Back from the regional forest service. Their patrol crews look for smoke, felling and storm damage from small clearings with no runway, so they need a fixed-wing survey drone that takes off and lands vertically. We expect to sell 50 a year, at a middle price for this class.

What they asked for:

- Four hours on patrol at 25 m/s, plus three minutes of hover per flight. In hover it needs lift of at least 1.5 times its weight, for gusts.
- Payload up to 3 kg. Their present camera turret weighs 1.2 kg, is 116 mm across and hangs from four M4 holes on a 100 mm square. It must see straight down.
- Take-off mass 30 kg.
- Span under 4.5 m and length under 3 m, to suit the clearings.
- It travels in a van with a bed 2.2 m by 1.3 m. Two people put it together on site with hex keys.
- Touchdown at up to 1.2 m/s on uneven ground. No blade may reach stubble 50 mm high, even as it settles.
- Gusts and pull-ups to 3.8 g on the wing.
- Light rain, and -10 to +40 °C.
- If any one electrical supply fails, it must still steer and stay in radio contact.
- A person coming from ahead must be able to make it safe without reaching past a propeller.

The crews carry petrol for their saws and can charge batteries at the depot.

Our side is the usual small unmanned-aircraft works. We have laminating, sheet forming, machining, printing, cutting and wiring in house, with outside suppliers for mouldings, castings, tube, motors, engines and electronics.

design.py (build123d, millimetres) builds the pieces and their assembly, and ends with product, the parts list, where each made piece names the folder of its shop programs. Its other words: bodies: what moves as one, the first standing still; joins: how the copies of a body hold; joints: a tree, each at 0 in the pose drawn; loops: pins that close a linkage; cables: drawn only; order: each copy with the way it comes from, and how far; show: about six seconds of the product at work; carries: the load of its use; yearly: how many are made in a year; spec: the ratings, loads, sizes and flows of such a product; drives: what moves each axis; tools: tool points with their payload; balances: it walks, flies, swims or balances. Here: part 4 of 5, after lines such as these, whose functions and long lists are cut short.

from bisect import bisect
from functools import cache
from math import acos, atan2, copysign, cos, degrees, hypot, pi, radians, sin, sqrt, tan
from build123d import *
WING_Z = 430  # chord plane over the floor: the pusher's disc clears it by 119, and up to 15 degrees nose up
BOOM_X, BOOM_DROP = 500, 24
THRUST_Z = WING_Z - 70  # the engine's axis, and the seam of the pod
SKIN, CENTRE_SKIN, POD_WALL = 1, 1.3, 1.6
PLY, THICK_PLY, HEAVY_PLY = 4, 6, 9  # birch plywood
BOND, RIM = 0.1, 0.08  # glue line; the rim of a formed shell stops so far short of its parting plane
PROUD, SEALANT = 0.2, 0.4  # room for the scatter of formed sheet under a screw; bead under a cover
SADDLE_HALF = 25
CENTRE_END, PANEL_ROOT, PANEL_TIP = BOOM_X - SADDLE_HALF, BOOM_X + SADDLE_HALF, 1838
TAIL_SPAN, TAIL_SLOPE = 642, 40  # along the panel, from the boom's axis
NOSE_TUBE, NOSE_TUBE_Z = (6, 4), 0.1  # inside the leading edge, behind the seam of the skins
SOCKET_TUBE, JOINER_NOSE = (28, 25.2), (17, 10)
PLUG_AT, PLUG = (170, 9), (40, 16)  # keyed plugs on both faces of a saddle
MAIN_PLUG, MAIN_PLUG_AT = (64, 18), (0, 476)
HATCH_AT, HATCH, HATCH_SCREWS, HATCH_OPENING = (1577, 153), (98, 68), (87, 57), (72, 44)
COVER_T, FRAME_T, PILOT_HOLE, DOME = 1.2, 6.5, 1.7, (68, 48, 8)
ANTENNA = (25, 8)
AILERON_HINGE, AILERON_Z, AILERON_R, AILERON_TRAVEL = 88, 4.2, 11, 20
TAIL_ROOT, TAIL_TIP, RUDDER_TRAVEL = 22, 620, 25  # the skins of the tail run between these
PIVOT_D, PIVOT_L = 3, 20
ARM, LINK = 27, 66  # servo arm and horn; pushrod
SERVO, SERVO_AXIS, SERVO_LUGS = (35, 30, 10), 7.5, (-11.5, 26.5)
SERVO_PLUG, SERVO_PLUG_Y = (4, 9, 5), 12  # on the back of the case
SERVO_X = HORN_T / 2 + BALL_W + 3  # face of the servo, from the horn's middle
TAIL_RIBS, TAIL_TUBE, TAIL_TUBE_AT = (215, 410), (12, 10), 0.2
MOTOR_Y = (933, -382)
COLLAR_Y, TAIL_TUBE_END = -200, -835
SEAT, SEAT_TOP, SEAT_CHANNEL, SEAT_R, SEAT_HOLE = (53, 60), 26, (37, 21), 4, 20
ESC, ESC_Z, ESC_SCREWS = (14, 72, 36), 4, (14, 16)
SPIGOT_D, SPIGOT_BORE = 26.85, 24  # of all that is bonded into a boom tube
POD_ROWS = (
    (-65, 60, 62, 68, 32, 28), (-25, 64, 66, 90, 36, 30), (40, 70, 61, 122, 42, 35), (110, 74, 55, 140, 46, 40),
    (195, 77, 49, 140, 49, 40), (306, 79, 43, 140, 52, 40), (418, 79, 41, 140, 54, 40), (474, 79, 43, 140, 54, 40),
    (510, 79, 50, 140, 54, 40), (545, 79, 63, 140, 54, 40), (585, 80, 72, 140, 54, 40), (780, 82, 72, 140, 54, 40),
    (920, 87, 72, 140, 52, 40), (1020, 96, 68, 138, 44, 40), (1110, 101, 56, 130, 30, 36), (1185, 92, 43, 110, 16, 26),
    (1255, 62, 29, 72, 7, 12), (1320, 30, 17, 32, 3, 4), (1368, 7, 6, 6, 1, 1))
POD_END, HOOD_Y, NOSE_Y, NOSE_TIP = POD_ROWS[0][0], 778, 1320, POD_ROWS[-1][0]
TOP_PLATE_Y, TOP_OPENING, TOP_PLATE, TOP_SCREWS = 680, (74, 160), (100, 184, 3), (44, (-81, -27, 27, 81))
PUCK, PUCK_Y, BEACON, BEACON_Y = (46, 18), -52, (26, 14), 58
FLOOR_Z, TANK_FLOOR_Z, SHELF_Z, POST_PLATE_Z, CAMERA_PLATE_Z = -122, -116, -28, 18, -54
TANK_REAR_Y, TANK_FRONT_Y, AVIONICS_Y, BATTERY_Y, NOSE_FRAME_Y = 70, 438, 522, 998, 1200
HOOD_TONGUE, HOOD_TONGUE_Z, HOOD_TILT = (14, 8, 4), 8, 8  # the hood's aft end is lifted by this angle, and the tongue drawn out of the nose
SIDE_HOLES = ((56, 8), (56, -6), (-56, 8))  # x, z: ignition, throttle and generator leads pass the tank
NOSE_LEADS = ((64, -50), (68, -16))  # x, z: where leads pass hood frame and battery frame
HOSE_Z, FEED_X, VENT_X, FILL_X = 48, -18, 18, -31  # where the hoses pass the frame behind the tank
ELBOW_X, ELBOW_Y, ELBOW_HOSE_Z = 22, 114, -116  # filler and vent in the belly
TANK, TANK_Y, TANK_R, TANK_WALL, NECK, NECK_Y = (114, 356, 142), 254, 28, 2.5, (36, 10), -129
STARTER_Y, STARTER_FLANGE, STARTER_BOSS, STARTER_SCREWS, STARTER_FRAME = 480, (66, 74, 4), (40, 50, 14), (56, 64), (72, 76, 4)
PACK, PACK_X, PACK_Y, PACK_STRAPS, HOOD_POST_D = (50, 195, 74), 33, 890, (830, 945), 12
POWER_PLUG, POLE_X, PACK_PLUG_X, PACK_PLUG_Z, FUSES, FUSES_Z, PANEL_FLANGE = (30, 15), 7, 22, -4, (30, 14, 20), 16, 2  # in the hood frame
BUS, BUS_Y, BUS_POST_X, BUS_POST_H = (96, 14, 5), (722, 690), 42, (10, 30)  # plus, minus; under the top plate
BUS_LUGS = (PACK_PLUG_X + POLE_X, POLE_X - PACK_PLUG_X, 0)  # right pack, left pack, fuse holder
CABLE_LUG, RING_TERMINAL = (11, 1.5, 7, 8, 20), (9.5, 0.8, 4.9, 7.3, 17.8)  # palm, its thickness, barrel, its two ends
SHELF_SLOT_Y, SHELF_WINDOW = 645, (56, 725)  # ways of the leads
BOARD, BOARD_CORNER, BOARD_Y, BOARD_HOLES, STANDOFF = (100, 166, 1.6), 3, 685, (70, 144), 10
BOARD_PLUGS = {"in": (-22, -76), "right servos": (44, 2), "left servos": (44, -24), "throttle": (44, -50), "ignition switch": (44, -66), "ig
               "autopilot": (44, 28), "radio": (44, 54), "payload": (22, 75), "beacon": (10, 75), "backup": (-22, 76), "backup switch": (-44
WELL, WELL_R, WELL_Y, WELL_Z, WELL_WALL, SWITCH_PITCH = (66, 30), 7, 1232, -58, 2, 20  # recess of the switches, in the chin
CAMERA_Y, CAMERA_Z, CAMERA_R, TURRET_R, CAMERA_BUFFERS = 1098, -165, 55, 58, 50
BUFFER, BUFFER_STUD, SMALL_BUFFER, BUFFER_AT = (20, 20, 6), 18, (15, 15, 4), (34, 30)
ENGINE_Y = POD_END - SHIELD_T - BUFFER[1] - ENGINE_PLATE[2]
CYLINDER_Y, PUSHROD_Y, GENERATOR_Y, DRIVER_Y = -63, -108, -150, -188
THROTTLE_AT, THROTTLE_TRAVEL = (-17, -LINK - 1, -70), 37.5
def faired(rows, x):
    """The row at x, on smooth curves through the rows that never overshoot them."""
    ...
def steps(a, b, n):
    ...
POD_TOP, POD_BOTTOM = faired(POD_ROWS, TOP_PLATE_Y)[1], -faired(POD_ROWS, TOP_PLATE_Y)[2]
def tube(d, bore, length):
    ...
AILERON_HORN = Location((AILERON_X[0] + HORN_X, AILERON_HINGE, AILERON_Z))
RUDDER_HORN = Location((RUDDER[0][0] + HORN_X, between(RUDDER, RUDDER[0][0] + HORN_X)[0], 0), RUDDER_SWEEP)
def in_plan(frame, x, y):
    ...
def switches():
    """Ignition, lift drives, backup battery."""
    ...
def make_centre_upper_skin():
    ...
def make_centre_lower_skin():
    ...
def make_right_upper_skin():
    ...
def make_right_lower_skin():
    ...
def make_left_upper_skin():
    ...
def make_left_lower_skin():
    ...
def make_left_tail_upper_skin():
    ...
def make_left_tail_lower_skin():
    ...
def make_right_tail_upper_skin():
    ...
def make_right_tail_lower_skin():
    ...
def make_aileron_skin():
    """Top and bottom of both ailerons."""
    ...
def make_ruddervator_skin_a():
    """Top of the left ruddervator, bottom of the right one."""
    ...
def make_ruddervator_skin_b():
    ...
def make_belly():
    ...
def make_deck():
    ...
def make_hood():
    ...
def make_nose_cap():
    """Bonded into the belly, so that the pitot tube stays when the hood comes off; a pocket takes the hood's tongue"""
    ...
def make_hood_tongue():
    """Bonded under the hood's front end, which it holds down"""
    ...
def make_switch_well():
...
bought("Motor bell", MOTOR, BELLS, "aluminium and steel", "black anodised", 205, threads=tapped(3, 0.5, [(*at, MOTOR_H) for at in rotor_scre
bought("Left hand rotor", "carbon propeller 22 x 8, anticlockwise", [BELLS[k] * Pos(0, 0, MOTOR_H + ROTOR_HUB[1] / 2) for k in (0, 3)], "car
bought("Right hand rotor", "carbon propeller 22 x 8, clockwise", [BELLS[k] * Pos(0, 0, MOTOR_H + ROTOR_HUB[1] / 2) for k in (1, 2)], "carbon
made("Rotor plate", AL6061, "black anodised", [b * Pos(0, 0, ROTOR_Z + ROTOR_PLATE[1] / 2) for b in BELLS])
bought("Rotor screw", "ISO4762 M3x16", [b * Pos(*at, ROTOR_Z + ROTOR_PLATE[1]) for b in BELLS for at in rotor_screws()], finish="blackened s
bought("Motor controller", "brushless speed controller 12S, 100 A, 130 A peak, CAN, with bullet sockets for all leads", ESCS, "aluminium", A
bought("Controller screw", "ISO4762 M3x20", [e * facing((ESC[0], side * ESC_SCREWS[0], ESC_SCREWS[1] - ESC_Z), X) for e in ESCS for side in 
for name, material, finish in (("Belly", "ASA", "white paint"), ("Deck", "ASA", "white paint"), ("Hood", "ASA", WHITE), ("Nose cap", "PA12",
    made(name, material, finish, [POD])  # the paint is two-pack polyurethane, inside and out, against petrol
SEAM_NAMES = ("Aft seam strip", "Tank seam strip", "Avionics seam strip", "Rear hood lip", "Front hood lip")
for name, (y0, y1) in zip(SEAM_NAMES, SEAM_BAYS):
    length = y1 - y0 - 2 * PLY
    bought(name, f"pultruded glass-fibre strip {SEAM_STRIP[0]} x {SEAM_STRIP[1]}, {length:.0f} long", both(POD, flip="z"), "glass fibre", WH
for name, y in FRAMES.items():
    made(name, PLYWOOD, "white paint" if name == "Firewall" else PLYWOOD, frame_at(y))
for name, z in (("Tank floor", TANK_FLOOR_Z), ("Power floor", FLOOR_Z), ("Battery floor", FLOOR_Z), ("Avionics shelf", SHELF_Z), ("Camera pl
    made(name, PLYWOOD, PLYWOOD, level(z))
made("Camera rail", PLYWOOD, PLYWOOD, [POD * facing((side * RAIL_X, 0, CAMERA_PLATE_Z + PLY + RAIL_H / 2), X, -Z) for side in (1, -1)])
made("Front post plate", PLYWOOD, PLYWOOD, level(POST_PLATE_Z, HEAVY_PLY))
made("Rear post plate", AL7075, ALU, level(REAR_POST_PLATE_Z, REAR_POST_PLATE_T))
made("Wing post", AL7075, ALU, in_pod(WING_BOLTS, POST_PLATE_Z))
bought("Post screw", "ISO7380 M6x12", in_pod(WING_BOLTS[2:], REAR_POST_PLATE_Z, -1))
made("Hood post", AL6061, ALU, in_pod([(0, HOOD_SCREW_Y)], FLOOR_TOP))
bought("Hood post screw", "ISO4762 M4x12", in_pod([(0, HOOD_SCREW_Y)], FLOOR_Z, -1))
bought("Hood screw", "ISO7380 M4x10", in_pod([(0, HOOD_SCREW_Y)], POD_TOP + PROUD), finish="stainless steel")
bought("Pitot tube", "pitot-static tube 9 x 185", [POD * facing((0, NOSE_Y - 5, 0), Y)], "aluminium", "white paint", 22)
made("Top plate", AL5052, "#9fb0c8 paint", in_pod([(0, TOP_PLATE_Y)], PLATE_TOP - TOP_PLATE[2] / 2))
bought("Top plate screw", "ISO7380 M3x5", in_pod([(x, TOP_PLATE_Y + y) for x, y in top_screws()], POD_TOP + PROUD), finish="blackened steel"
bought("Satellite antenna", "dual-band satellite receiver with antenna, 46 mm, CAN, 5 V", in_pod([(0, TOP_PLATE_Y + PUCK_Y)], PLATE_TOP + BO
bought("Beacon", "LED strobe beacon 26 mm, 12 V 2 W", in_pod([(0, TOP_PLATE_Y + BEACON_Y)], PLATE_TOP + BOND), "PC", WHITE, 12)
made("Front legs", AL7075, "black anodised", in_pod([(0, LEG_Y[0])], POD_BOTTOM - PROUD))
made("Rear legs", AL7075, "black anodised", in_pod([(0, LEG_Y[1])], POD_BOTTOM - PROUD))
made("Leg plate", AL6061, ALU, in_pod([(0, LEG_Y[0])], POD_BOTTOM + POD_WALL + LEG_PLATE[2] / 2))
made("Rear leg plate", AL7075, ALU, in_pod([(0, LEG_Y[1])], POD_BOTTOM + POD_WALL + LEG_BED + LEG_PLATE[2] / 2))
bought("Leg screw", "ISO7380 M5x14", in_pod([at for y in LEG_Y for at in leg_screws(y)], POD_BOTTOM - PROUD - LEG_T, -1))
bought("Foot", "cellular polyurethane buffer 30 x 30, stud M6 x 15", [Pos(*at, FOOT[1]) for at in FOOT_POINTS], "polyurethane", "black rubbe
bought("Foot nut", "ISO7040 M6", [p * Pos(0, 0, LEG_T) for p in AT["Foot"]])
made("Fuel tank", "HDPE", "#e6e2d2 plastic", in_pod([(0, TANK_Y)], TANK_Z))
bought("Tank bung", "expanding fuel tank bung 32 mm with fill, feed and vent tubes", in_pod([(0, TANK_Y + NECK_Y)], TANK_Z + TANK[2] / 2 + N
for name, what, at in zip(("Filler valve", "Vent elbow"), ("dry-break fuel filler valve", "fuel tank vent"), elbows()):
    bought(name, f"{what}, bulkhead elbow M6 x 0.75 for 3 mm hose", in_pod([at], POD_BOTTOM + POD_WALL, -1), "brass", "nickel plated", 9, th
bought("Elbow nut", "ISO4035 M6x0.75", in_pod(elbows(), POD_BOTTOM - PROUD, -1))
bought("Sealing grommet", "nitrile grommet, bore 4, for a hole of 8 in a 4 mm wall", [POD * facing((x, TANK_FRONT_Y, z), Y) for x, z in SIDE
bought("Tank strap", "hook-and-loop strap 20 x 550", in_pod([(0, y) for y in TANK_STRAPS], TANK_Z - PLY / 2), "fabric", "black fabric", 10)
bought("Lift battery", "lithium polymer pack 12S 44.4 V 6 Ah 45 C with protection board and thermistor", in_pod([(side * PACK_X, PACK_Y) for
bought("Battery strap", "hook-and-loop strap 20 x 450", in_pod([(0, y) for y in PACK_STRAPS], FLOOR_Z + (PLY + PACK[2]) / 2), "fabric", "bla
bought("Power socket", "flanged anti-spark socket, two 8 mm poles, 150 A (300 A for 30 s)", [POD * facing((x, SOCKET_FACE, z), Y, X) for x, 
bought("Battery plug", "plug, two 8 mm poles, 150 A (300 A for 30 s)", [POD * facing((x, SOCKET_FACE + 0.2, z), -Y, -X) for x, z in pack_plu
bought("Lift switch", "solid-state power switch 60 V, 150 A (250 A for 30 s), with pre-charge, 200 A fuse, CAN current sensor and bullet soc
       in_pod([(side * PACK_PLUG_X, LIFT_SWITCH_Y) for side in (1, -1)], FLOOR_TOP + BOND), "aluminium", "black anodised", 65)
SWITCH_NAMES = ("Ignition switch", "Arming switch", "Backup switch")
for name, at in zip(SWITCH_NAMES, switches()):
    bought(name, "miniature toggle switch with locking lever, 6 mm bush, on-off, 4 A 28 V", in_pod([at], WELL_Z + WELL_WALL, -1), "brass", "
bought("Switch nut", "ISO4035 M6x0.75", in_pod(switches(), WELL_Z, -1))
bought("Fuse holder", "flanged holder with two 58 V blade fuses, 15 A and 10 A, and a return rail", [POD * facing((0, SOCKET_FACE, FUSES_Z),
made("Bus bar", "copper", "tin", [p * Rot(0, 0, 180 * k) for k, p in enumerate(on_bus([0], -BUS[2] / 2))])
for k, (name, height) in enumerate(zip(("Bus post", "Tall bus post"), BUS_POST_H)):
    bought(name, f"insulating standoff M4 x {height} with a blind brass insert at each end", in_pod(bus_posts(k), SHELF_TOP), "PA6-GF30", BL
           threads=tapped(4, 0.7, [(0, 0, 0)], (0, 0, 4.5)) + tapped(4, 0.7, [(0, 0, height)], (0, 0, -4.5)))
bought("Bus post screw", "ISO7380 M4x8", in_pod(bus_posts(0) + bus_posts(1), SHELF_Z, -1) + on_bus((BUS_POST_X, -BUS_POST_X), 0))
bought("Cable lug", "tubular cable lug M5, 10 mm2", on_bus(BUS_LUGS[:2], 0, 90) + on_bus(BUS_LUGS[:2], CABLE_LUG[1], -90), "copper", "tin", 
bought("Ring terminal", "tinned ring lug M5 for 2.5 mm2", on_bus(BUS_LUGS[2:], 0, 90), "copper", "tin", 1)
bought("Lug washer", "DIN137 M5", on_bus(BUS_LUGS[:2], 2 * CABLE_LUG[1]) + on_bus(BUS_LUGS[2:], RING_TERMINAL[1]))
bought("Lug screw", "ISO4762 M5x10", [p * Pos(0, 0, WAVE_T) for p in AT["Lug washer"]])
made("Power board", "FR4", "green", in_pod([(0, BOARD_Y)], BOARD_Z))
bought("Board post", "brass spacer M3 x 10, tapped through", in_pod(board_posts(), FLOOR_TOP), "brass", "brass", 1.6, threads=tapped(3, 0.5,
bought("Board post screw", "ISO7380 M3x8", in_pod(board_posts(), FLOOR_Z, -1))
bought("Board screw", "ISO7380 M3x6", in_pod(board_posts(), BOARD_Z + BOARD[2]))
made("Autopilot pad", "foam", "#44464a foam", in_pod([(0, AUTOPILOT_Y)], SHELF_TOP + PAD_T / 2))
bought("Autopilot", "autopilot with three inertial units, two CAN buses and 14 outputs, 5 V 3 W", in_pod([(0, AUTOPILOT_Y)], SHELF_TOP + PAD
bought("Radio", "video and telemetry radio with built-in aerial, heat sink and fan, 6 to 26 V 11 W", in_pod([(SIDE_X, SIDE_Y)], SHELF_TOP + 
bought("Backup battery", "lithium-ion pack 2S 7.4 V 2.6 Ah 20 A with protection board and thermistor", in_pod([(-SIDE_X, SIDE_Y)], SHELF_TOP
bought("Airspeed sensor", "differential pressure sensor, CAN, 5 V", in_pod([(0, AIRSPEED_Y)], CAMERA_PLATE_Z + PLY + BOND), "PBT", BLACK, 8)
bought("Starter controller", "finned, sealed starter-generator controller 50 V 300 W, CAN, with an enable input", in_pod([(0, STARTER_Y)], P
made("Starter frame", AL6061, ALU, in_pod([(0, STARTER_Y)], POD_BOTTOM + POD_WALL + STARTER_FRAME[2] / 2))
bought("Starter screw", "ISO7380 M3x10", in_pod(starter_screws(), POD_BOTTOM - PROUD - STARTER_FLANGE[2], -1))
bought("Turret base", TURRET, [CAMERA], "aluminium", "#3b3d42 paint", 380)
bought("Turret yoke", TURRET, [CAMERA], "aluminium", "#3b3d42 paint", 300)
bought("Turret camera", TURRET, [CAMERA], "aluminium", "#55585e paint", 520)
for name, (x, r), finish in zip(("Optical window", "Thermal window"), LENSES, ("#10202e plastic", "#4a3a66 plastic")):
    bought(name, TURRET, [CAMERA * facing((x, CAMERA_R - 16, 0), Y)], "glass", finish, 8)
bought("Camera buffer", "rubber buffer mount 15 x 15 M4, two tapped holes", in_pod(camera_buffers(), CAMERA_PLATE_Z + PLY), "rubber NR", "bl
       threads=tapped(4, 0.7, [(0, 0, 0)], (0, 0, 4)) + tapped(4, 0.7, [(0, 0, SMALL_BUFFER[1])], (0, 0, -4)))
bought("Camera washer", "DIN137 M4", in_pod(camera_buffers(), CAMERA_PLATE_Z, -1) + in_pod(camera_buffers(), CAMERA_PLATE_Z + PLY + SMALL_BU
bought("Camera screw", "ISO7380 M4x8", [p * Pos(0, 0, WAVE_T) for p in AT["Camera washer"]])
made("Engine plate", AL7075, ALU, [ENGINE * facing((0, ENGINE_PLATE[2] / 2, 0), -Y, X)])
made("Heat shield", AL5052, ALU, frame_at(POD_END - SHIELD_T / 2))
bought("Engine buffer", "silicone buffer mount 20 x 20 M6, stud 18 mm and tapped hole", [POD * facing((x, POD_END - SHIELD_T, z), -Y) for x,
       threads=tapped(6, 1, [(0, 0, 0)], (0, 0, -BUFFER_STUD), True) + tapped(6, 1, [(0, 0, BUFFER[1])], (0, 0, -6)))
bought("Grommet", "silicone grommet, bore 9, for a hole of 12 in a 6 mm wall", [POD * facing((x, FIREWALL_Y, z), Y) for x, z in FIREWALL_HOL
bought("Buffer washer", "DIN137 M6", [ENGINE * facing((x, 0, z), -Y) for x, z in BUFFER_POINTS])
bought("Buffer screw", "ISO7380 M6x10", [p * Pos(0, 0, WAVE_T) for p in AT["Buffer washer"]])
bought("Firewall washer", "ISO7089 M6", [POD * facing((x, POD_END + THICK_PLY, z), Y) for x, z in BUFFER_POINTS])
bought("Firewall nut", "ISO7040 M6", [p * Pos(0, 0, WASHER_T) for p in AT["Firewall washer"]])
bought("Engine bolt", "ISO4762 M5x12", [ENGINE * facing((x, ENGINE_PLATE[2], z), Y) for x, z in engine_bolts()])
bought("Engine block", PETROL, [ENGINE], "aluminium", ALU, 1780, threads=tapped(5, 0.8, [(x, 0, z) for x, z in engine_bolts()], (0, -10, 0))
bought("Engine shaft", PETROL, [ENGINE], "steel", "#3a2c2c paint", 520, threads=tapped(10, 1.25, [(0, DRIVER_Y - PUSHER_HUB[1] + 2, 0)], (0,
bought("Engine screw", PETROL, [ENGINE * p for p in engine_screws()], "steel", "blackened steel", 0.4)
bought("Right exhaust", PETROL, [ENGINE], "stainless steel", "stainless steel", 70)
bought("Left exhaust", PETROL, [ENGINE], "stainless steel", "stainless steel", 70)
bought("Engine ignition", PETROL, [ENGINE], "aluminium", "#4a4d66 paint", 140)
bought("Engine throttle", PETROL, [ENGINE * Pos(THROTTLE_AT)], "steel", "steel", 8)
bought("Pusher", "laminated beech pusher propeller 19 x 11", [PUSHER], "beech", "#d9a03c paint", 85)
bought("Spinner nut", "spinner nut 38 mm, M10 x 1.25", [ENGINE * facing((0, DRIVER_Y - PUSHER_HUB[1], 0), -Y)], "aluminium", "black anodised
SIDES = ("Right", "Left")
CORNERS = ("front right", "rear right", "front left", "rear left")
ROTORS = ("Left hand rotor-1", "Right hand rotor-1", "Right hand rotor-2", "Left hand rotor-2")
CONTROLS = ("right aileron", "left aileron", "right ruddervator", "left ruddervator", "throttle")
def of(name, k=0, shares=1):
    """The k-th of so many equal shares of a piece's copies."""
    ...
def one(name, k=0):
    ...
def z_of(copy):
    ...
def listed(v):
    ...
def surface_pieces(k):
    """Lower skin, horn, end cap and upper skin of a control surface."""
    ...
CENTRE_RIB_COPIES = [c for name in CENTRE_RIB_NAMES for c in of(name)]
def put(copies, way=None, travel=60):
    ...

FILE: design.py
def fit(copies, travel=30, way=1):
    """Screws, nuts and pins, each along its own axis."""
    ways = {}
    for copy in copies:
        ways.setdefault(tuple(listed(z_of(copy) * way)), []).append(copy)
    return [step for axis, alike in ways.items() for step in put(alike, axis, travel)]


def unit(name, work, way, travel=60):
    """Built aside, then put in as one."""
    return [{"group": name, "steps": work}, *put(f"@{name}", way, travel)]


def pushrod_steps(k, down):
    ends, balls = of("Rod end", k, 5), of("Rod end ball", k, 5)
    ahead = z_of(one("Pushrod", k))
    work = put(one("Pushrod", k)) + fit(of("Jam nut", k, 5), 15, -1) + put([ends[0], balls[0]], -ahead, 15) + put([ends[1], balls[1]], ahead, 15)
    return unit(f"{CONTROLS[k]} pushrod", work, down, 30) + fit([one("Arm screw", k)], 12) + fit([one("Horn screw", k)], 18) + fit([one("Horn nut", k)], 8)


def servo_steps(k, cover, up):
    work = put(cover) + put([one("Servo case", k), one("Servo output", k), one("Servo plug", k)], up, 45) + fit(of("Servo screw", k, 4))
    return unit(f"{CONTROLS[k]} drive", work, -up, 50) + fit(of("Cover screw", k, 4)) + pushrod_steps(k, -up)


def surface_steps(k, up):
    lower, horn, cap, upper = surface_pieces(k)
    inside = put(cap, -up, 30)
    if k > 1:
        hinge_steps = put(one("Hinge block", k - 2)) + put(one("Hinge bracket", k - 2), Plane(AT["Hinge bracket"][k - 2]).y_dir, 20) + fit([one("Hinge pin", k - 2)])
        inside += unit(f"{CONTROLS[k]} hinge", hinge_steps, -up, 30)
    return unit(f"{CONTROLS[k]} shell", put([horn]) + put(upper, up, 30) + inside + put(lower, -up, 45), -Y, 130)


def mount_steps(k, way):
    work = put(one("Motor seat", k)) + put([one("Motor base", k), one("Motor stator", k), *of("Motor bearing", k, 4), one("Motor bell", k)], Z) + fit(of("Motor screw", k, 4))
    return (put(one("Lower mount shell", k), -Z, 30) + put(one("Upper mount shell", k), Z, 30) + fit([one("Mount lock screw", k)]) + fit(of("Clamp screw", k, 4))
            + unit(f"{CORNERS[k]} motor", work, Z) + fit(of("Seat screw", k, 4)) + put(one("Motor controller", k), way, 30) + fit(of("Controller screw", k, 4)))


def lifted_out(copies, *moves):
    """In and out with the deck on: by these moves to the hood's or the top plate's opening, then up."""
    return [{"put": copies, "path": [*map(list, moves), [0, 0, 200]]}]


def bought_as(what):
    return [copy for name, piece in PIECES.items() if piece.get("bought") == what for copy in of(name)]

def pod_steps():
    rear_plate = put("Rear post plate-1") + put("Wing post-3", Z) + fit(["Post screw-1"])
    aft = (put("Firewall-1") + put(of("Grommet"), Y, 12) + put("Heat shield-1", -Y) + put(of("Engine buffer"), -Y) + fit(of("Firewall washer")) + fit(of("Firewall nut"))
           + unit("rear hard point", rear_plate, Y) + put("Tank rear frame-1", Y))
    front_plate = put("Front post plate-1") + put(["Wing post-1", "Wing post-2"], -Z) + put("Main socket-1", Z)
    power = put("Power floor-1") + put(of("Board post"), Z) + fit(of("Board post screw"))
    shelf = (put("Avionics shelf-1") + put(["Autopilot pad-1", *of("Bus post"), *of("Tall bus post")], Z) + fit(of("Bus post screw", 0, 2)) + put(of("Bus bar"), Z) + fit(of("Bus post screw", 1, 2))
             + put(of("Cable lug", 0, 2) + of("Ring terminal"), Z) + put(of("Cable lug", 1, 2), Z) + fit(of("Lug washer")) + fit(of("Lug screw")))
    battery = put("Battery floor-1") + fit(["Hood post screw-1"])
    camera = put("Camera plate-1") + put([*of("Camera rail"), *of("Camera buffer")], Z) + fit(of("Camera washer", 0, 2)) + fit(of("Camera screw", 0, 2))
    fore = (put("Tank floor-1") + put(["Leg cradle-1", "Tank cradle-1"], -Z, 110) + put("Tank front frame-1", Y) + put(of("Sealing grommet"), Y, 12) + unit("front hard point", front_plate, Y) + put("Avionics frame-1", Y)
            + unit("power tray", power, Y) + put("Leg frame-1", -Z) + unit("avionics tray", shelf, Y) + put("Hood frame-1", Y) + put([*of("Power socket"), "Fuse holder-1"], Y, 30)
            + unit("battery tray", battery, Y) + put("Battery frame-1", Y) + unit("camera tray", camera, Y) + put("Nose frame-1", Y))
    well = put("Switch well-1") + put([one(name) for name in SWITCH_NAMES], Z, 30) + fit(of("Switch nut"), 20)
    nose = put("Nose cap-1") + put("Pitot tube-1", Y)
    shell_steps = (put("Belly-1") + put(["Leg plate-1", "Rear leg plate-1", "Starter frame-1"], Z, 160) + put(["Front legs-1", "Rear legs-1"], -Z) + fit(of("Leg screw")) + put(of("Foot"), -Z, 20) + fit(of("Foot nut"), 15)
                   + put(["Filler valve-1", "Vent elbow-1"], Z, 160) + fit(of("Elbow nut"), 20) + unit("switches", well, Z, 160) + unit("nose", nose, Z)
                   + unit("aft frames", aft, Z, 160) + unit("fore frames", fore, Z, 160) + put([c for name in SEAM_NAMES for c in of(name)], Z, 100) + put("Deck-1", Z, 100))
    # What follows comes out again with the pod's shell shut.
    engine = (put("Engine plate-1") + put(["Servo case-5", "Servo output-5", "Servo plug-5"], -Y) + fit(of("Throttle servo screw"))
              + put(bought_as(PETROL), -Y, 80) + fit(of("Engine bolt")) + pushrod_steps(4, -Z))
    tank = put("Fuel tank-1") + put("Tank bung-1", Z)
    top = put("Top plate-1") + put(["Satellite antenna-1", "Beacon-1"], Z)
    avionics = (put("Starter controller-1", -Z, 30) + fit(of("Starter screw")) + lifted_out(of("Lift switch"), (0, 0, 14), (0, 270, 0))
                + lifted_out(["Power board-1"], (0, 0, 3), (0, 190, 0)) + [{"put": [screw], "path": [[0, 0, 150], [-x / 2, (TOP_PLATE_Y - y) / 2, 0], [0, 0, 100]]} for screw, (x, y) in zip(of("Board screw"), board_posts())]
                + [step for side, module in ((1, "Radio-1"), (-1, "Backup battery-1")) for step in lifted_out([module], (0, 0, 8), (-side * SIDE_X, 0, 0), (0, 0, 40), (0, 110, 0))]
                + lifted_out(["Autopilot-1"], (0, 0, 16), (0, 44, 0), (0, 0, 26), (0, 62, 0)) + put("Airspeed sensor-1", Z, 120)
                + [{"group": "top plate", "steps": top}] + lifted_out(["@top plate"], (0, 0, -37), (0, 206, 0)) + fit(of("Top plate screw")) + put("Hood post-1", Z))
    buffers = [{"put": [copy], "path": [[0, -17, 0], [0, 0, copysign(80, z)]]} for name in ("Buffer washer", "Buffer screw") for copy, (_, z) in zip(of(name), BUFFER_POINTS)]
    return (shell_steps + unit("engine", engine, -Y) + buffers + unit("tank", tank, Z, 200) + [{"put": of("Tank strap"), "in_place": "threaded"}] + avionics
            + put(bought_as(TURRET), Z, 240) + fit(of("Camera washer", 1, 2)) + fit(of("Camera screw", 1, 2)))


def centre_steps():
    middle = put("Centre root rib-1") + put(["Front bolt plate-1", "Rear bolt plate-1"], -X, 20) + put("Centre root rib-2", -X, 20) + put(of("Rib grommet"), X, 10)
    middle += put("Main plug-1", -Z) + put(of("Wing washer"), Z) + put(of("Front bolt tube") + of("Rear bolt tube"), Z)
    return (put("Centre lower skin-1") + put(["Centre front spar-1", "Centre rear spar-1", *of("Centre nose tube")], Z) + unit("wing root", middle, Z, 80) + put(CENTRE_RIB_COPIES[2:], Z, 80)
            + put("Centre spar tube-1", X, 2 * CENTRE_END + 10) + put(["Pin socket-1", "Wing socket-1"], X, 70) + put(["Pin socket-3", "Wing socket-3"], -X, 70)
            + put("Centre upper skin-1", Z) + fit(of("Bolt dish"), 10))


def boom_steps(k, out):
    plugs = of("Saddle plug", k, 2)
    return (put(one("Saddle", k)) + put(one("Boom sleeve", k), -Y, 240) + put(one("Saddle fairing", k), -Y) + put([one("Wing joiner", k)], out, 320) + fit(of("Joiner nose", k, 2), 15)
            + put([one("Lock pin", k), plugs[1]], out, 100) + put(plugs[0], -out, 20) + put(one("Front boom tube", k), Y, 250) + put(one("Middle boom tube", k), -Y, 210)
            + put(one("Boom collar", k), -Y) + put(one("Boom plug", k), Y) + mount_steps(2 * k, -out))


def panel_steps(k, out):
    side = SIDES[k]
    main = put(one("Main spar", k)) + put(of("Spar cap", k, 2), Y, 20)
    top = put(one(f"{side} upper skin")) + put(one(f"{side} hatch frame"), -Z)
    hatch = put(one(f"{side} hatch")) + put(one("Wing antenna", k), -Z, 20)
    pins = of("Pivot pin", k, 4)
    return (put(one(f"{side} lower skin")) + put([one(f"{side} servo frame"), one("Rear spar", k), one("Panel nose tube", k)], Z) + unit(f"{side} main spar".lower(), main, Z)
            + put([one(name, k) for name in OUTER_RIB_NAMES], Z) + put([one("Panel socket tube", k), one("Pin socket", 2 * k + 1), one("Wing socket", 2 * k + 1)], -out, 380)
            + surface_steps(k, Z) + put(pins[0], -out, 25) + put(pins[1], out, 25) + unit(f"{side} top skin".lower(), top, Z) + put(one(f"{side} winglet"), out, 20)
            + unit(f"{side} antenna hatch".lower(), hatch, Z, 20) + fit(of("Hatch screw", k, 2)) + servo_steps(k, one(f"{side} servo cover"), Z))


def tail_panel_steps(k):
    side = SIDES[k]
    up, along = z_of(one(f"{side} tail upper skin")), z_of(one("Tail spar tube", k))
    bottom = put(one(f"{side} tail lower skin")) + put([one(f"{side} tail servo frame"), one("Tail spar", k)], up)
    pins = of("Pivot pin", k + 2, 4)
    return (put(one("Tail spar tube", k)) + put(one("Tail root rib", k), -along, 230) + put(one("Tail tip rib", k), along, 250) + put(one("Tail socket", k), -along, 30)
            + put(one("Tail tip", k), along, 30) + unit(f"{side} tail bottom".lower(), bottom, -up, 40) + put(one(f"{side} tail upper skin"), up, 40) + surface_steps(k + 2, up)
            + fit(pins[:1], 60, -1) + fit(pins[1:], 50) + servo_steps(k + 2, one(f"{side} tail servo cover"), up) + put(one("Tail boom tube", k), Y, 110))


def tail_steps():
    work = put("Apex fitting-1") + put("Tail lamp-1", -Y, 15)
    for k, out in enumerate((X, -X)):
        down = Vector(out.X * cos(radians(TAIL_SLOPE)), 0, -sin(radians(TAIL_SLOPE)))
        work += unit(f"{SIDES[k]} tail panel".lower(), tail_panel_steps(k), down, 50) + fit([one("Apex bolt", k)]) + fit([one("Apex nut", k)], 10)
        work += [step for name in ("Tail splice", "Rear boom tube", "Boom spigot") for step in put(one(name, k), Y, 70)]
        work += put([one("Collar socket", k), one("Collar plug", k)], Y, 20) + mount_steps(2 * k + 1, -out)
    return work


# The packs go in first, unplugged, and both booms go on before a panel, so that the aircraft stands firmly at every step.
ORDER = (pod_steps() + unit("centre wing", centre_steps(), Z) + fit(of("Wing bolt"), 60)
         + put(of("Lift battery"), Z, 200) + [{"put": of("Battery strap"), "in_place": "threaded"}])
for k, out in enumerate((X, -X)):
    ORDER += unit(f"{SIDES[k]} boom".lower(), boom_steps(k, out), out, 270)
for k, out in enumerate((X, -X)):
    ORDER += unit(f"{SIDES[k]} panel".lower(), panel_steps(k, out), out, 320) + fit(of("Lock screw", k, 2))
ORDER += (unit("tail", tail_steps(), -Y, 140) + fit(of("Collar lock screw")) + fit(of("Collar screw")) + put(list(ROTORS), Z) + put(of("Rotor plate"), Z) + fit(of("Rotor screw"))
          + put("Pusher-1", -Y) + put("Spinner nut-1", -Y, 25) + lifted_out(of("Battery plug"), (0, 20, 0))
          + [{"group": "hood", "steps": put("Hood-1") + put("Hood tongue-1", -Z, 20)},
             {"put": ["@hood"], "turn": {"at": [0, NOSE_Y, THRUST_Z + faired(POD_ROWS, NOSE_Y)[1]], "axis": [-1, 0, 0], "angle": HOOD_TILT}, "path": [[0, -12, 0], [0, 0, 100]]}]
          + fit(["Hood screw-1"]))



CABLES = []
RED, DARK, LOOM, HOSE = "red rubber", "black rubber", "grey rubber", "yellow rubber"


def lead(d, finish, *points, at=HERE, pair=False):
    """A lead along straight runs between the points, bent at 3.2 diameters' radius where there is room; pair: on both sides."""
    points = [(at * Pos(p)).position for p in points]
    for way in [points] + [[flipped(p) for p in points]] * pair:
        runs = [b - a for a, b in zip(way, way[1:])]
        through = [(way[0], runs[0])]
        for k, (a, b) in enumerate(zip(runs, runs[1:])):
            cut = min(3.2 * d * tan(radians(a.get_angle(b)) / 2) + 0.5, a.length * (0.48 if k else 0.95), b.length * (0.48 if k < len(runs) - 2 else 0.95))
            through += [(way[k + 1] - a.normalized() * cut, a), (way[k + 1] + b.normalized() * cut, b)]
        through.append((way[-1], runs[-1]))
        CABLES.append({"d": d, "finish": finish, "through": [["airframe", listed(p), listed(v.normalized())] for p, v in through]})


PACK_TOP, BOARD_TOP, LIFT_SWITCH_TOP, STARTER_TOP = FLOOR_TOP + PACK[2], BOARD_Z + BOARD[2], FLOOR_TOP + LIFT_SWITCH[2], POD_BOTTOM - PROUD + STARTER_BOSS[2]
MAIN_FOOT, MAIN_TOP = MAIN_PLUG_Z - MAIN_PLUG_L - THRUST_Z, MAIN_PLUG_Z + 0.2 + MAIN_PLUG_L - WING_Z
PLUG_Y, PILOT_Z = MAIN_PLUG_AT[1], SHELF_TOP + PAD_T + 12
MAIN_POLES = ((24, RED), (15, DARK))


def from_board(name, z):
    x, y = BOARD_PLUGS[name]
    return (x, BOARD_Y + y, BOARD_TOP), (x, BOARD_Y + y, z)


def past_tank(k):
    """Aft through a sealing grommet, and wide of the tank so that it lifts out."""
    x, z = SIDE_HOLES[k]
    wide = x + copysign(10, x)
    return [(x, 462, z), (x, TANK_FRONT_Y - 6, z), (wide, 400, z), (wide, 100, z), (x, TANK_REAR_Y + 6, z), (x, 44, z)]


def to_nose(side, dx, dz):
    """Forward through hood frame and battery frame, wide of the packs."""
    (x0, z0), (x1, z1) = ((side * (x + dx), z + dz) for x, z in NOSE_LEADS)
    return [(x0, HOOD_Y - 18, z0), (x0, HOOD_Y + 20, z0), (x1, BATTERY_Y - 30, z1), (x1, BATTERY_Y + 20, z1)]


# Each pack to the bus bars, and from these through a lift switch to each side of the wing; plus and minus run side by side
for k, (pole, finish) in enumerate(((1, RED), (-1, DARK))):
    barrel = BUS_TOP[k] + CABLE_LUG[2] / 2 + BOND
    for x in (pole * lug for lug in BUS_LUGS[:2]):
        lead(6.5, finish, (x, 870, PACK_TOP), (x, 870, PACK_PLUG_Z), (x, SOCKET_FACE + 0.2 + BATTERY_PLUG_L, PACK_PLUG_Z), at=POD)
        rise = [(x, 756, PACK_PLUG_Z), (x, 724, barrel)] * k
        lead(6.5, finish, (x, SOCKET_FACE - POWER_SOCKET_L, PACK_PLUG_Z), *rise, (x, BUS_Y[k] + CABLE_LUG[4], barrel), at=POD)
        z = barrel + CABLE_LUG[1]
        lead(6.5, finish, (x, BUS_Y[k] - CABLE_LUG[4], z), (x, SHELF_SLOT_Y, z), (x, SHELF_SLOT_Y, -58), (x, LIFT_SWITCH_Y + 24, -58), (x, LIFT_SWITCH_Y + 24, LIFT_SWITCH_TOP), at=POD)
    z = BUS_TOP[k] + RING_TERMINAL[2] / 2 + BOND
    lead(3.5, finish, (0, BUS_Y[k] + RING_TERMINAL[4], z), (0, BUS_Y[k] + 26, z), (pole * 3, 752, FUSES_Z - pole * 3), (pole * 3, SOCKET_FACE - FUSES[2], FUSES_Z - pole * 3), at=POD)
for x, finish in MAIN_POLES:
    lead(6.5, finish, (x, LIFT_SWITCH_Y - LIFT_SWITCH[1] / 2, LIFT_SWITCH_TOP - 10), (x, PLUG_Y, LIFT_SWITCH_TOP - 10), (x, PLUG_Y, MAIN_FOOT), at=POD, pair=True)

# From the small fuses to power board and starter controller
WINDOW_X, WINDOW_Y = SHELF_WINDOW
FROM_FUSES = [[(side * FUSES[0] / 2, 768, FUSES_Z), (side * WINDOW_X, 768, FUSES_Z), (side * WINDOW_X, WINDOW_Y + 12, FUSES_Z - 14), (side * WINDOW_X, WINDOW_Y + 12, -38)] for side in (1, -1)]
lead(4.5, LOOM, *FROM_FUSES[0], (46, 560, -48), (42, 510, -50), (34, 470, -70), (8, 464, -90), (8, 464, STARTER_TOP), at=POD)
lead(4.5, LOOM, *FROM_FUSES[1], (-44, 660, -70), *from_board("in", -74)[::-1], at=POD)

# Avionics
PILOT_NOSE, PILOT_TAIL, PILOT_TOP = AUTOPILOT_Y + AUTOPILOT[1] / 2, AUTOPILOT_Y - AUTOPILOT[1] / 2, SHELF_TOP + PAD_T + AUTOPILOT[2]
RADIO_NOSE, SWITCH_TOP, AIRSPEED_TOP = SIDE_Y + RADIO[1] / 2, WELL_Z + WELL_WALL + 14, CAMERA_PLATE_Z + PLY + AIRSPEED[2]
TURRET_TOP = CAMERA_PLATE_Z + PLY + SMALL_BUFFER[1] + 4
for name, x, z in (("right servos", 5, -68), ("left servos", -5, -76)):
    lead(4, LOOM, *from_board(name, z), (37, 620, z), (37, 565, z), (x, 515, z), (x, PLUG_Y, z), (x, PLUG_Y, MAIN_FOOT), at=POD)
lead(4, LOOM, (0, PILOT_TAIL, PILOT_Z), (0, PLUG_Y, PILOT_Z), (0, PLUG_Y, MAIN_FOOT), at=POD)
lead(2.5, LOOM, (-8, PILOT_TAIL, PILOT_Z), (-8, 508, PILOT_Z), (0, 498, -40), (0, 498, STARTER_TOP), at=POD)  # start, charge and rpm
lead(3.5, LOOM, *from_board("autopilot", -46), (5, 690, -46), (5, SHELF_SLOT_Y, -46), (5, SHELF_SLOT_Y, PILOT_Z), (5, PILOT_NOSE, PILOT_Z), at=POD)
lead(2.5, LOOM, (-5, PILOT_NOSE, PILOT_Z), (-5, SHELF_SLOT_Y, PILOT_Z), (-5, SHELF_SLOT_Y, -48), (-7, LIFT_SWITCH_Y, -48), (-7, LIFT_SWITCH_Y, LIFT_SWITCH_TOP), at=POD)
lead(2.5, LOOM, *((x, LIFT_SWITCH_Y - 20, LIFT_SWITCH_TOP + up) for x, up in ((-12, 0), (-12, 12), (12, 12), (12, 0))), at=POD)
lead(3, LOOM, *from_board("radio", -66), (52, WINDOW_Y - 14, -50), (52, WINDOW_Y - 14, -14), (54, RADIO_NOSE, -14), at=POD)
lead(4.5, LOOM, (-WINDOW_X, SIDE_Y + BACKUP[1] / 2, -12), (-WINDOW_X, WINDOW_Y - 10, -12), (-WINDOW_X, WINDOW_Y - 10, -58), *from_board("backup", -70)[::-1], at=POD)
lead(2.5, LOOM, (14, 550, PILOT_TOP), (14, 550, PILOT_TOP + 12), (SIDE_X, 550, PILOT_TOP + 12), (SIDE_X, 550, SHELF_TOP + RADIO[2]), at=POD)
PUCK_PLUG_Y, PUCK_LOOP_Y, PUCK_LOOP_Z = 590, 540, (26, 46)  # the antenna's lead loops aft, so that it is plugged with the top plate slid forward
lead(2.5, LOOM, (0, PUCK_PLUG_Y, PILOT_TOP), (0, PUCK_PLUG_Y, PUCK_LOOP_Z[0]), *((0, PUCK_LOOP_Y, z) for z in PUCK_LOOP_Z),
     *((0, TOP_PLATE_Y + PUCK_Y, z) for z in (PUCK_LOOP_Z[1], PLATE_TOP)), at=POD)
lead(2, LOOM, *from_board("beacon", -62), (51, WINDOW_Y, -58), (51, WINDOW_Y, 40), (0, TOP_PLATE_Y + BEACON_Y, 40), (0, TOP_PLATE_Y + BEACON_Y, PLATE_TOP), at=POD)

# Nose: camera, airspeed sensor and switches; none of it hangs on the hood
lead(4, LOOM, *from_board("payload", -50), *to_nose(1, -2, 0), (14, CAMERA_Y, -10), (14, CAMERA_Y, TURRET_TOP), at=POD)
lead(3, LOOM, (60, RADIO_NOSE, -12), (60, WINDOW_Y - 6, -12), (60, WINDOW_Y - 6, -47), *to_nose(1, 2, 2.5), (14, CAMERA_Y + 20, -10), (14, CAMERA_Y + 20, TURRET_TOP), at=POD)
lead(2, LOOM, (-16, 612, PILOT_TOP), (-16, 612, 26), (-52, 660, 26), (-52, WINDOW_Y, 0), (-52, WINDOW_Y, -46), *to_nose(-1, -2, 2), (-30, 1150, -14), (0, AIRSPEED_Y - 5, -14), (0, AIRSPEED_Y - 5, AIRSPEED_TOP), at=POD)
SWITCH_LEADS = (([*from_board("ignition switch", -58), (60, 660, -54)], 1, 2, -2.5),
                ([(-36, LIFT_SWITCH_Y, LIFT_SWITCH_TOP), (-36, LIFT_SWITCH_Y, -66), (-62, 660, -54)], -1, 2.5, 0),
                (from_board("backup switch", -52), -1, -1, -2.5))
for (x, y), (start, side, dx, dz) in zip(switches(), SWITCH_LEADS):
    lead(2.5, LOOM, *start, *to_nose(side, dx, dz), (side * 60, 1150, -16 + dz), (x, 1215, -16 + dz), (x, y, -16 + dz), (x, y, SWITCH_TOP), at=POD)
ENABLE_FROM, ENABLE_TO, ENABLE_Z = (-36, LIFT_SWITCH_Y - 20), (-7, 498), LIFT_SWITCH_TOP + 12  # the arming circuit goes on to the starter controller's enable input
lead(2.5, LOOM, (*ENABLE_FROM, LIFT_SWITCH_TOP), (*ENABLE_FROM, ENABLE_Z), (*ENABLE_TO, ENABLE_Z), (*ENABLE_TO, STARTER_TOP), at=POD)
for side in (1, -1):  # total and static pressure
    lead(3, HOSE, (side * 6, AIRSPEED_Y + 4, AIRSPEED_TOP), (side * 6, AIRSPEED_Y + 4, -4), (side * 2, 1280, 0), (side * 2, NOSE_Y - 5, 0), at=POD)

# Engine: ignition, throttle servo, generator, spark plugs
IGNITION_HOLE, SERVO_HOLE, FUEL_HOLE = FIREWALL_HOLES[:3]
THROTTLE_PLUG = (THROTTLE_AT[0] + SERVO_X + SERVO[0] + SERVO_PLUG[0] / 2, THROTTLE_AT[2] + SERVO_PLUG_Y)
lead(4, LOOM, *from_board("ignition", -92), (44, 505, -90), (56, 490, 8), *past_tank(0), (46, 10, 44), (0, -40, IGNITION_HOLE[1] + 1), (0, POD_END - 10, IGNITION_HOLE[1] + 1), (0, ENGINE_Y - 4, 54), at=POD)
lead(4, LOOM, *from_board("throttle", -84), (38, 500, -82), (56, 480, -6), *past_tank(1), (SERVO_HOLE[0], -30, SERVO_HOLE[1]), (SERVO_HOLE[0], POD_END - 8, SERVO_HOLE[1]),
     (THROTTLE_PLUG[0], ENGINE_Y + 9, THROTTLE_PLUG[1]), (THROTTLE_PLUG[0], ENGINE_Y + 1.5, THROTTLE_PLUG[1]), at=POD)
lead(4, DARK, (-8, 464, STARTER_TOP), (-8, 464, -90), (-56, 486, -40), (-56, 486, 8), *past_tank(2), (-56, 22, 4), (-15, -5, -35), (0, -35, -52), (0, POD_END - 6, -52),
     (-30, ENGINE_Y + 2, -56), (-34, ENGINE_Y - 30, -38), (-34, ENGINE_Y - 100, -36), (-28, ENGINE_Y - 122, -26), at=POD)
lead(5, DARK, (6, -44, 48), (6, -66, 46), (32, -92, 36), (70, -94, 40), (103, -88, 50), (95.8, CYLINDER_Y, 37.7), at=ENGINE, pair=True)

# Fuel: a metered 4.7 litres at most go in at the filler, which leaves air under the vent; the filler's dip hose also empties the tank.
# The vent ends in a hose clear of the belly. The carburettor's pump draws through a weighted felt filter in the tank.
# The hoses are petrol-proof FKM, wired on their barbs; filter and wires are left out
BUNG_Y, BUNG_Z = TANK_Y + NECK_Y, TANK_Z + TANK[2] / 2 + NECK[1]


def from_bung(tube, x):
    return (tube * BUNG_PITCH, BUNG_Y - 5, HOSE_Z), (tube * BUNG_PITCH, BUNG_Y - 16, HOSE_Z), (x, 85, HOSE_Z), (x, 52, HOSE_Z)


lead(5, HOSE, *from_bung(0, FEED_X), (-38, 20, 36), (-38, -5, FUEL_HOLE[1] + 10), (FUEL_HOLE[0], -40, FUEL_HOLE[1]), (FUEL_HOLE[0], ENGINE_Y - 10, FUEL_HOLE[1]),
     (-6, ENGINE_Y - 34, -66), (-6, ENGINE_Y + THROTTLE_AT[1] + 15, -66), at=POD)
for side, x in ((-1, FILL_X), (1, VENT_X)):
    lead(5, HOSE, *from_bung(side, x), (side * 44, 36, 30), (side * 42, 36, -85), (side * ELBOW_X, 50, ELBOW_HOSE_Z), (side * ELBOW_X, 76, ELBOW_HOSE_Z),
         (side * ELBOW_X, 93, POD_BOTTOM + POD_WALL + 6), (side * ELBOW_X, ELBOW_Y - 13, POD_BOTTOM + POD_WALL + 6), at=POD)
for x in (0, -BUNG_PITCH):
    lead(5, HOSE, (x, BUNG_Y, BUNG_Z - 9), (x, BUNG_Y, TANK_FLOOR_TOP + 6), (x, TANK_Y, TANK_FLOOR_TOP + 6), at=POD)
lead(7, HOSE, (ELBOW_X, ELBOW_Y, POD_BOTTOM + POD_WALL - 9), (ELBOW_X, ELBOW_Y, POD_BOTTOM - 50), at=POD)

# Centre wing: from the main plug over the spar tube to each saddle
for d, finish, x, y in ((6.5, RED, MAIN_POLES[0][0], PLUG_AT[0] + 10), (6.5, DARK, MAIN_POLES[1][0], PLUG_AT[0]), (5, LOOM, 6, PLUG_AT[0] - 10)):
    lead(d, finish, (x, PLUG_Y, MAIN_TOP), (x, PLUG_Y, 27), (x, 400, 27), (x, 345, 18), (x, 315, 18), (x, 260, 30), (x, 205, 30), (x, y, 20), (60, y, PLUG_AT[1] + 1), (CENTRE_END - 14, y, PLUG_AT[1] + 1), at=WING, pair=True)

# Booms: down through the saddle, along the tubes, out to the controllers, and on to the motors
BOOM = Pos(BOOM_X, 0, BOOM_Z)
PLUG_BACK, PLUG_HIGH, ESC_X = 10.2 - SADDLE_HALF, PLUG_AT[1] + BOOM_DROP, -(SEAT[0] + ESC[0]) / 2
COIL_Y, COIL_R, COIL_PITCH, COIL_TURNS = 145, 11.5, 50, 5  # slack that lets the plug come out of the collar with its whole coupling ring
COIL_FLARE = 14  # from each end, the coil's radius grows so much a turn
for d, finish, lane, rise in ((5.5, RED, -4.5, 0), (5.5, DARK, 4.5, 0), (3, LOOM, 0, 6)):
    x, y = lane / 2, 10 + lane
    slack = [(r * cos(a), COIL_Y - COIL_PITCH * turn, r * sin(a)) for turn in steps(0, COIL_TURNS, 8 * COIL_TURNS)[3:-1]
             for r, a in [(min(COIL_R, hypot(lane, rise) + COIL_FLARE * min(turn, COIL_TURNS - turn)), atan2(rise, lane) + 2 * pi * turn)]]
    lead(d, finish, (PLUG_BACK, PLUG_AT[0] + y, PLUG_HIGH), (x, PLUG_AT[0] + y, PLUG_HIGH), (x, PLUG_AT[0] + y, rise), (lane, PLUG_AT[0] + 60, rise), (lane, MOTOR_Y[0] + lane, rise), (lane, MOTOR_Y[0] + lane, -34),
         (ESC_X, MOTOR_Y[0] + 3 * lane, -34), (ESC_X, MOTOR_Y[0] + 3 * lane, ESC_Z - ESC[2] / 2), at=BOOM, pair=True)
    lead(d, finish, (PLUG_BACK, PLUG_AT[0] - y, PLUG_HIGH), (x, PLUG_AT[0] - y, PLUG_HIGH), (x, PLUG_AT[0] - y, rise), *slack, (lane, COLLAR_FACE + COLLAR_PLUG_L + 4, rise), (lane, COLLAR_FACE + COLLAR_PLUG_L, rise), at=BOOM, pair=True)
    lead(d, finish, (lane, COLLAR_FACE - COLLAR_SOCKET_L, rise), (lane, MOTOR_Y[1] + lane, rise), (lane, MOTOR_Y[1] + lane, -34), (ESC_X, MOTOR_Y[1] + 3 * lane, -34), (ESC_X, MOTOR_Y[1] + 3 * lane, ESC_Z - ESC[2] / 2), at=BOOM, pair=True)
for y in MOTOR_Y:
    for phase in (-1, 0, 1):  # the phases loop forward, from the controller's end into the motor's base
        z, x, reach = -4 - 6 * phase, 6 * phase - 12, y + ESC[1] / 2 + 22 + 6 * phase
        lead(5.5, DARK, (ESC_X, y + ESC[1] / 2, z), (ESC_X, reach, z), (ESC_X, reach, SEAT_TOP + 5), (x, y + sqrt(28 ** 2 - x * x), SEAT_TOP + 5), at=BOOM, pair=True)
lead(3, LOOM, (PLUG_BACK, PLUG_AT[0], PLUG_HIGH), (-PLUG_BACK, PLUG_AT[0], PLUG_HIGH), at=BOOM, pair=True)

# Outer panels and tail; each servo's lead has a loop, so that its cover comes out far enough to unplug it
SERVO_BACK = SERVO_X + SERVO[0] + SERVO_PLUG[0]
x, y = in_plan(AILERON_HORN, SERVO_BACK, LINK + SERVO_PLUG_Y)
SERVO_LEADS = ((1.2, RED), (-1.2, DARK))  # supply; return, with the signal core in its sleeve
for dz, finish in SERVO_LEADS:
    lead(2.2, finish, (PANEL_ROOT + 14, PLUG_AT[0], PLUG_AT[1]), (860, 188, 10), (x + 80, 192, 10), (x + 80, y, AILERON_Z), (x, y, AILERON_Z), at=WING * Pos(0, 0, dz), pair=True)
HATCH_LOOP = ((-77, 0), (-45, 22), (35, 22), (35, 0), (0, 0))  # from the hatch's middle: the hatch lifts far enough to unplug its antenna
lead(2.5, DARK, (PANEL_ROOT + 14, PLUG_AT[0] + 8, PLUG_AT[1]), (860, 197, 9), (1000, 197, 8), (1480, HATCH_AT[1], 5), *((HATCH_AT[0] + dx, HATCH_AT[1] + dy, 5) for dx, dy in HATCH_LOOP),
     (*HATCH_AT, HATCH_Z + DOME[2] - ANTENNA[1]), at=WING, pair=True)
x, y = in_plan(RUDDER_HORN, SERVO_BACK, LINK + SERVO_PLUG_Y)
x2, y2 = in_plan(RUDDER_HORN, SERVO_BACK + 65, LINK + SERVO_PLUG_Y)
INTO_TAIL = ((0, TAIL_TUBE_END - 12, 0), (45, TAIL_TUBE_END - 14, 0))
for dz, finish in SERVO_LEADS:
    lead(2.2, finish, (0, COLLAR_FACE - COLLAR_SOCKET_L, 0), *INTO_TAIL, (70, -852, 7), (x2 + 6, y2 + 20, 6), (x2, y2, 0), (x, y, 0), at=LEFT_TAIL * Pos(0, 0, dz), pair=True)
lead(1.5, DARK, (-3, COLLAR_FACE - COLLAR_SOCKET_L, 3), (-3, TAIL_TUBE_END - 20, 3), (45, TAIL_TUBE_END - 22, 4), (80, -870, 8), (130, -890, 6), *((x, tail_tube_y(x) - 26, 0) for x in TAIL_RIBS), (TAIL_TIP - 25, LAMP_LEAD_Y, 0), (APEX_X, LAMP_LEAD_Y, 0),
     *((APEX_X + LAMP_Z * sin(radians(TAIL_SLOPE)), y, LAMP_Z * cos(radians(TAIL_SLOPE))) for y in (LAMP_LEAD_Y - 4, LAMP_Y)), at=LEFT_TAIL)


def spinning(lift, pusher):
    return {**{f"{corner} rotor": lift for corner in CORNERS}, "pusher": pusher}


def steering(roll, pitch):
    return {"right aileron servo": roll, "left aileron servo": roll, "right ruddervator servo": pitch, "left ruddervator servo": -pitch}

def placed(name, piece):
    return [place * piece for place in AT[name]]


if __name__ == "__main__":
    assembly = Compound(children=[
        *placed("Centre upper skin", make_centre_upper_skin()),  # Centre upper skin
        *placed("Centre lower skin", make_centre_lower_skin()),  # Centre lower skin
        *placed("Centre root rib", make_centre_root_rib()),  # Centre root rib
        *placed("Rib grommet", make_rib_grommet()),  # Rib grommet
        *placed("Centre inner rib", make_centre_inner_rib()),  # Centre inner rib
        *placed("Centre middle rib", make_centre_middle_rib()),  # Centre middle rib
        *placed("Centre outer rib", make_centre_outer_rib()),  # Centre outer rib
        *placed("Centre socket rib", make_centre_socket_rib()),  # Centre socket rib
        *placed("Centre end rib", make_centre_end_rib()),  # Centre end rib
        *placed("Centre front spar", make_centre_front_spar()),  # Centre front spar
        *placed("Centre rear spar", make_centre_rear_spar()),  # Centre rear spar
        *placed("Front bolt plate", make_front_bolt_plate()),  # Front bolt plate
        *placed("Rear bolt plate", make_rear_bolt_plate()),  # Rear bolt plate
        *placed("Front bolt tube", make_front_bolt_tube()),  # Front bolt tube
        *placed("Rear bolt tube", make_rear_bolt_tube()),  # Rear bolt tube
        *placed("Bolt dish", make_bolt_dish()),  # Bolt dish
        *placed("Pin socket", make_pin_socket()),  # Pin socket
        *placed("Centre spar tube", tube(*SOCKET_TUBE, 2 * CENTRE_END)),  # Centre spar tube
        *placed("Centre nose tube", tube(*NOSE_TUBE, NOSE_TUBES["Centre nose tube"][1].length)),  # Centre nose tube
        *placed("Panel nose tube", tube(*NOSE_TUBE, NOSE_TUBES["Panel nose tube"][1].length)),  # Panel nose tube
        *placed("Wing washer", tube(12, 6.4, WASHER_T)),  # Wing washer
        *placed("Wing bolt", button_screw(6, 16)),  # Wing bolt
        *placed("Lock screw", cap_screw(4, 12)),  # Lock screw
        *placed("Main plug", connector(MAIN_PLUG, MAIN_PLUG_L, True)),  # Main plug
        *placed("Main socket", connector(MAIN_PLUG, MAIN_PLUG_L, False)),  # Main socket
        *placed("Wing socket", connector(PLUG, 14, False)),  # Wing socket
        *placed("Saddle plug", connector(PLUG, 10, True)),  # Saddle plug
        *placed("Right upper skin", make_right_upper_skin()),  # Right upper skin
        *placed("Left upper skin", make_left_upper_skin()),  # Left upper skin
        *placed("Right lower skin", make_right_lower_skin()),  # Right lower skin
        *placed("Left lower skin", make_left_lower_skin()),  # Left lower skin
        *placed("Right winglet", make_right_winglet()),  # Right winglet
        *placed("Left winglet", make_left_winglet()),  # Left winglet
        *placed("Right hatch", make_right_hatch()),  # Right hatch
        *placed("Left hatch", make_left_hatch()),  # Left hatch
        *placed("Right hatch frame", make_right_hatch_frame()),  # Right hatch frame
        *placed("Left hatch frame", make_left_hatch_frame()),  # Left hatch frame
        *placed("Right servo cover", make_right_servo_cover()),  # Right servo cover
        *placed("Left servo cover", make_left_servo_cover()),  # Left servo cover
        *placed("Right servo frame", make_right_servo_frame()),  # Right servo frame
        *placed("Left servo frame", make_left_servo_frame()),  # Left servo frame
        *placed("Panel root rib", make_panel_root_rib()),  # Panel root rib
        *placed("Panel socket rib", make_panel_socket_rib()),  # Panel socket rib
        *placed("Panel inner rib", make_panel_inner_rib()),  # Panel inner rib
        *placed("Inner aileron rib", make_inner_aileron_rib()),  # Inner aileron rib
        *placed("Panel middle rib", make_panel_middle_rib()),  # Panel middle rib
        *placed("Outer aileron rib", make_outer_aileron_rib()),  # Outer aileron rib
        *placed("Hatch rib", make_hatch_rib()),  # Hatch rib
        *placed("Panel tip rib", make_panel_tip_rib()),  # Panel tip rib
        *placed("Main spar", make_main_spar()),  # Main spar
        *placed("Rear spar", make_rear_spar()),  # Rear spar
        *placed("Spar cap", make_spar_cap()),  # Spar cap
        *placed("Panel socket tube", tube(*SOCKET_TUBE, PANEL_TUBE_L)),  # Panel socket tube
        *placed("Wing antenna", block((ANTENNA[0], *ANTENNA))),  # Wing antenna
        *placed("Hatch screw", tapping_screw(9.5)),  # Hatch screw
        *placed("Aileron skin", make_aileron_skin()),  # Aileron skin
        *placed("Right aileron horn", make_right_aileron_horn()),  # Right aileron horn
        *placed("Left aileron horn", make_left_aileron_horn()),  # Left aileron horn
        *placed("Aileron cap", make_aileron_cap()),  # Aileron cap
        *placed("Right tail upper skin", make_right_tail_upper_skin()),  # Right tail upper skin
        *placed("Left tail upper skin", make_left_tail_upper_skin()),  # Left tail upper skin
        *placed("Right tail lower skin", make_right_tail_lower_skin()),  # Right tail lower skin
        *placed("Left tail lower skin", make_left_tail_lower_skin()),  # Left tail lower skin
        *placed("Right tail servo cover", make_right_tail_servo_cover()),  # Right tail servo cover
        *placed("Left tail servo cover", make_left_tail_servo_cover()),  # Left tail servo cover
        *placed("Right tail servo frame", make_right_tail_servo_frame()),  # Right tail servo frame
        *placed("Left tail servo frame", make_left_tail_servo_frame()),  # Left tail servo frame
        *placed("Right ruddervator horn", make_right_ruddervator_horn()),  # Right ruddervator horn
        *placed("Left ruddervator horn", make_left_ruddervator_horn()),  # Left ruddervator horn
        *placed("Ruddervator skin A", make_ruddervator_skin_a()),  # Ruddervator skin A
        *placed("Ruddervator skin B", make_ruddervator_skin_b()),  # Ruddervator skin B
        *placed("Ruddervator cap", make_ruddervator_cap()),  # Ruddervator cap
        *placed("Hinge block", make_hinge_block()),  # Hinge block
        *placed("Tail socket", make_tail_socket()),  # Tail socket
        *placed("Tail tip", make_tail_tip()),  # Tail tip
        *placed("Tail root rib", make_tail_root_rib()),  # Tail root rib
        *placed("Tail tip rib", make_tail_tip_rib()),  # Tail tip rib
        *placed("Tail spar", make_tail_spar()),  # Tail spar
        *placed("Hinge bracket", make_hinge_bracket()),  # Hinge bracket
        *placed("Hinge pin", rod(PIVOT_D, PIVOT_L)),  # Hinge pin
        *placed("Tail spar tube", tube(*TAIL_TUBE, TAIL_TUBE_RUN.length)),  # Tail spar tube
        *placed("Apex fitting", make_apex_fitting()),  # Apex fitting
        *placed("Apex bolt", cap_screw(3, 16)),  # Apex bolt
        *placed("Apex nut", lock_nut(3)),  # Apex nut
        *placed("Tail lamp", dome(14, 9)),  # Tail lamp
        *placed("Servo case", make_servo_case()),  # Servo case
        *placed("Servo plug", make_servo_plug()),  # Servo plug
        *placed("Servo output", make_servo_output()),  # Servo output
        *placed("Rod end", make_rod_end()),  # Rod end
        *placed("Rod end ball", make_rod_end_ball()),  # Rod end ball
        *placed("Pushrod", make_pushrod()),  # Pushrod
        *placed("Jam nut", hexagon(3, 5.5, 2.4)),  # Jam nut
        *placed("Horn screw", cap_screw(3, 16)),  # Horn screw
        *placed("Horn nut", lock_nut(3)),  # Horn nut
        *placed("Arm screw", cap_screw(3, 10)),  # Arm screw
        *placed("Servo screw", tapping_screw(9.5)),  # Servo screw
        *placed("Throttle servo screw", cap_screw(2.5, 6)),  # Throttle servo screw
        *placed("Cover screw", tapping_screw(9.5)),  # Cover screw
        *placed("Pivot pin", rod(PIVOT_D, PIVOT_L)),  # Pivot pin
        *placed("Saddle", make_saddle()),  # Saddle
        *placed("Saddle fairing", make_saddle_fairing()),  # Saddle fairing
        *placed("Boom sleeve", make_boom_sleeve()),  # Boom sleeve
        *placed("Wing joiner", make_wing_joiner()),  # Wing joiner
        *placed("Joiner nose", make_joiner_nose()),  # Joiner nose
        *placed("Lock pin", make_lock_pin()),  # Lock pin
        *placed("Front boom tube", carbon_tube(*BOOM_TUBES["Front boom tube"])),  # Front boom tube
        *placed("Middle boom tube", carbon_tube(*BOOM_TUBES["Middle boom tube"])),  # Middle boom tube
        *placed("Rear boom tube", carbon_tube(*BOOM_TUBES["Rear boom tube"])),  # Rear boom tube
        *placed("Tail boom tube", carbon_tube(*BOOM_TUBES["Tail boom tube"])),  # Tail boom tube
        *placed("Boom spigot", make_boom_spigot()),  # Boom spigot
        *placed("Boom plug", make_boom_plug()),  # Boom plug
        *placed("Tail splice", make_tail_splice()),  # Tail splice
        *placed("Boom collar", make_boom_collar()),  # Boom collar
        *placed("Collar screw", cap_screw(4, 14)),  # Collar screw
        *placed("Collar lock screw", button_screw(4, 6)),  # Collar lock screw
        *placed("Collar socket", connector((SPIGOT_BORE - 2 * BOND,) * 2, COLLAR_SOCKET_L, False, nose=(15, 12), flange=0.8)),  # Collar socket
        *placed("Collar plug", connector((SPIGOT_BORE + 1,) * 2, COLLAR_PLUG_L, True, nose=(15, 12))),  # Collar plug
        *placed("Upper mount shell", make_upper_mount_shell()),  # Upper mount shell
        *placed("Lower mount shell", make_lower_mount_shell()),  # Lower mount shell
        *placed("Motor seat", make_motor_seat()),  # Motor seat
        *placed("Clamp screw", cap_screw(3, 10)),  # Clamp screw
        *placed("Mount lock screw", button_screw(4, 6)),  # Mount lock screw
        *placed("Seat screw", cap_screw(3, 20)),  # Seat screw
        *placed("Motor screw", cap_screw(4, 10)),  # Motor screw
        *placed("Motor base", make_motor_base()),  # Motor base
        *placed("Motor stator", make_motor_stator()),  # Motor stator
        *placed("Motor bearing", tube(24, 12, 6)),  # Motor bearing
        *placed("Motor bell", make_motor_bell()),  # Motor bell
        *placed("Left hand rotor", make_left_hand_rotor()),  # Left hand rotor
        *placed("Right hand rotor", make_right_hand_rotor()),  # Right hand rotor
        *placed("Rotor plate", make_rotor_plate()),  # Rotor plate
        *placed("Rotor screw", cap_screw(3, 16)),  # Rotor screw
        *placed("Motor controller", make_motor_controller()),  # Motor controller
        *placed("Controller screw", cap_screw(3, 20)),  # Controller screw
        *placed("Belly", make_belly()),  # Belly
        *placed("Deck", make_deck()),  # Deck
        *placed("Hood", make_hood()),  # Hood
        *placed("Nose cap", make_nose_cap()),  # Nose cap
        *placed("Hood tongue", make_hood_tongue()),  # Hood tongue
        *placed("Switch well", make_switch_well()),  # Switch well
        *placed("Aft seam strip", seam_strip(0)),  # Aft seam strip
        *placed("Tank seam strip", seam_strip(1)),  # Tank seam strip
        *placed("Avionics seam strip", seam_strip(2)),  # Avionics seam strip
        *placed("Rear hood lip", seam_strip(3)),  # Rear hood lip
        *placed("Front hood lip", seam_strip(4)),  # Front hood lip
        *placed("Firewall", make_firewall()),  # Firewall
        *placed("Tank rear frame", make_tank_rear_frame()),  # Tank rear frame
        *placed("Leg cradle", make_leg_cradle()),  # Leg cradle
        *placed("Tank cradle", make_tank_cradle()),  # Tank cradle
        *placed("Tank front frame", make_tank_front_frame()),  # Tank front frame
        *placed("Avionics frame", make_avionics_frame()),  # Avionics frame
        *placed("Leg frame", make_leg_frame()),  # Leg frame

        *placed("Hood frame", make_hood_frame()),  # Hood frame
        *placed("Battery frame", make_battery_frame()),  # Battery frame
        *placed("Nose frame", make_nose_frame()),  # Nose frame
        *placed("Tank floor", make_tank_floor()),  # Tank floor
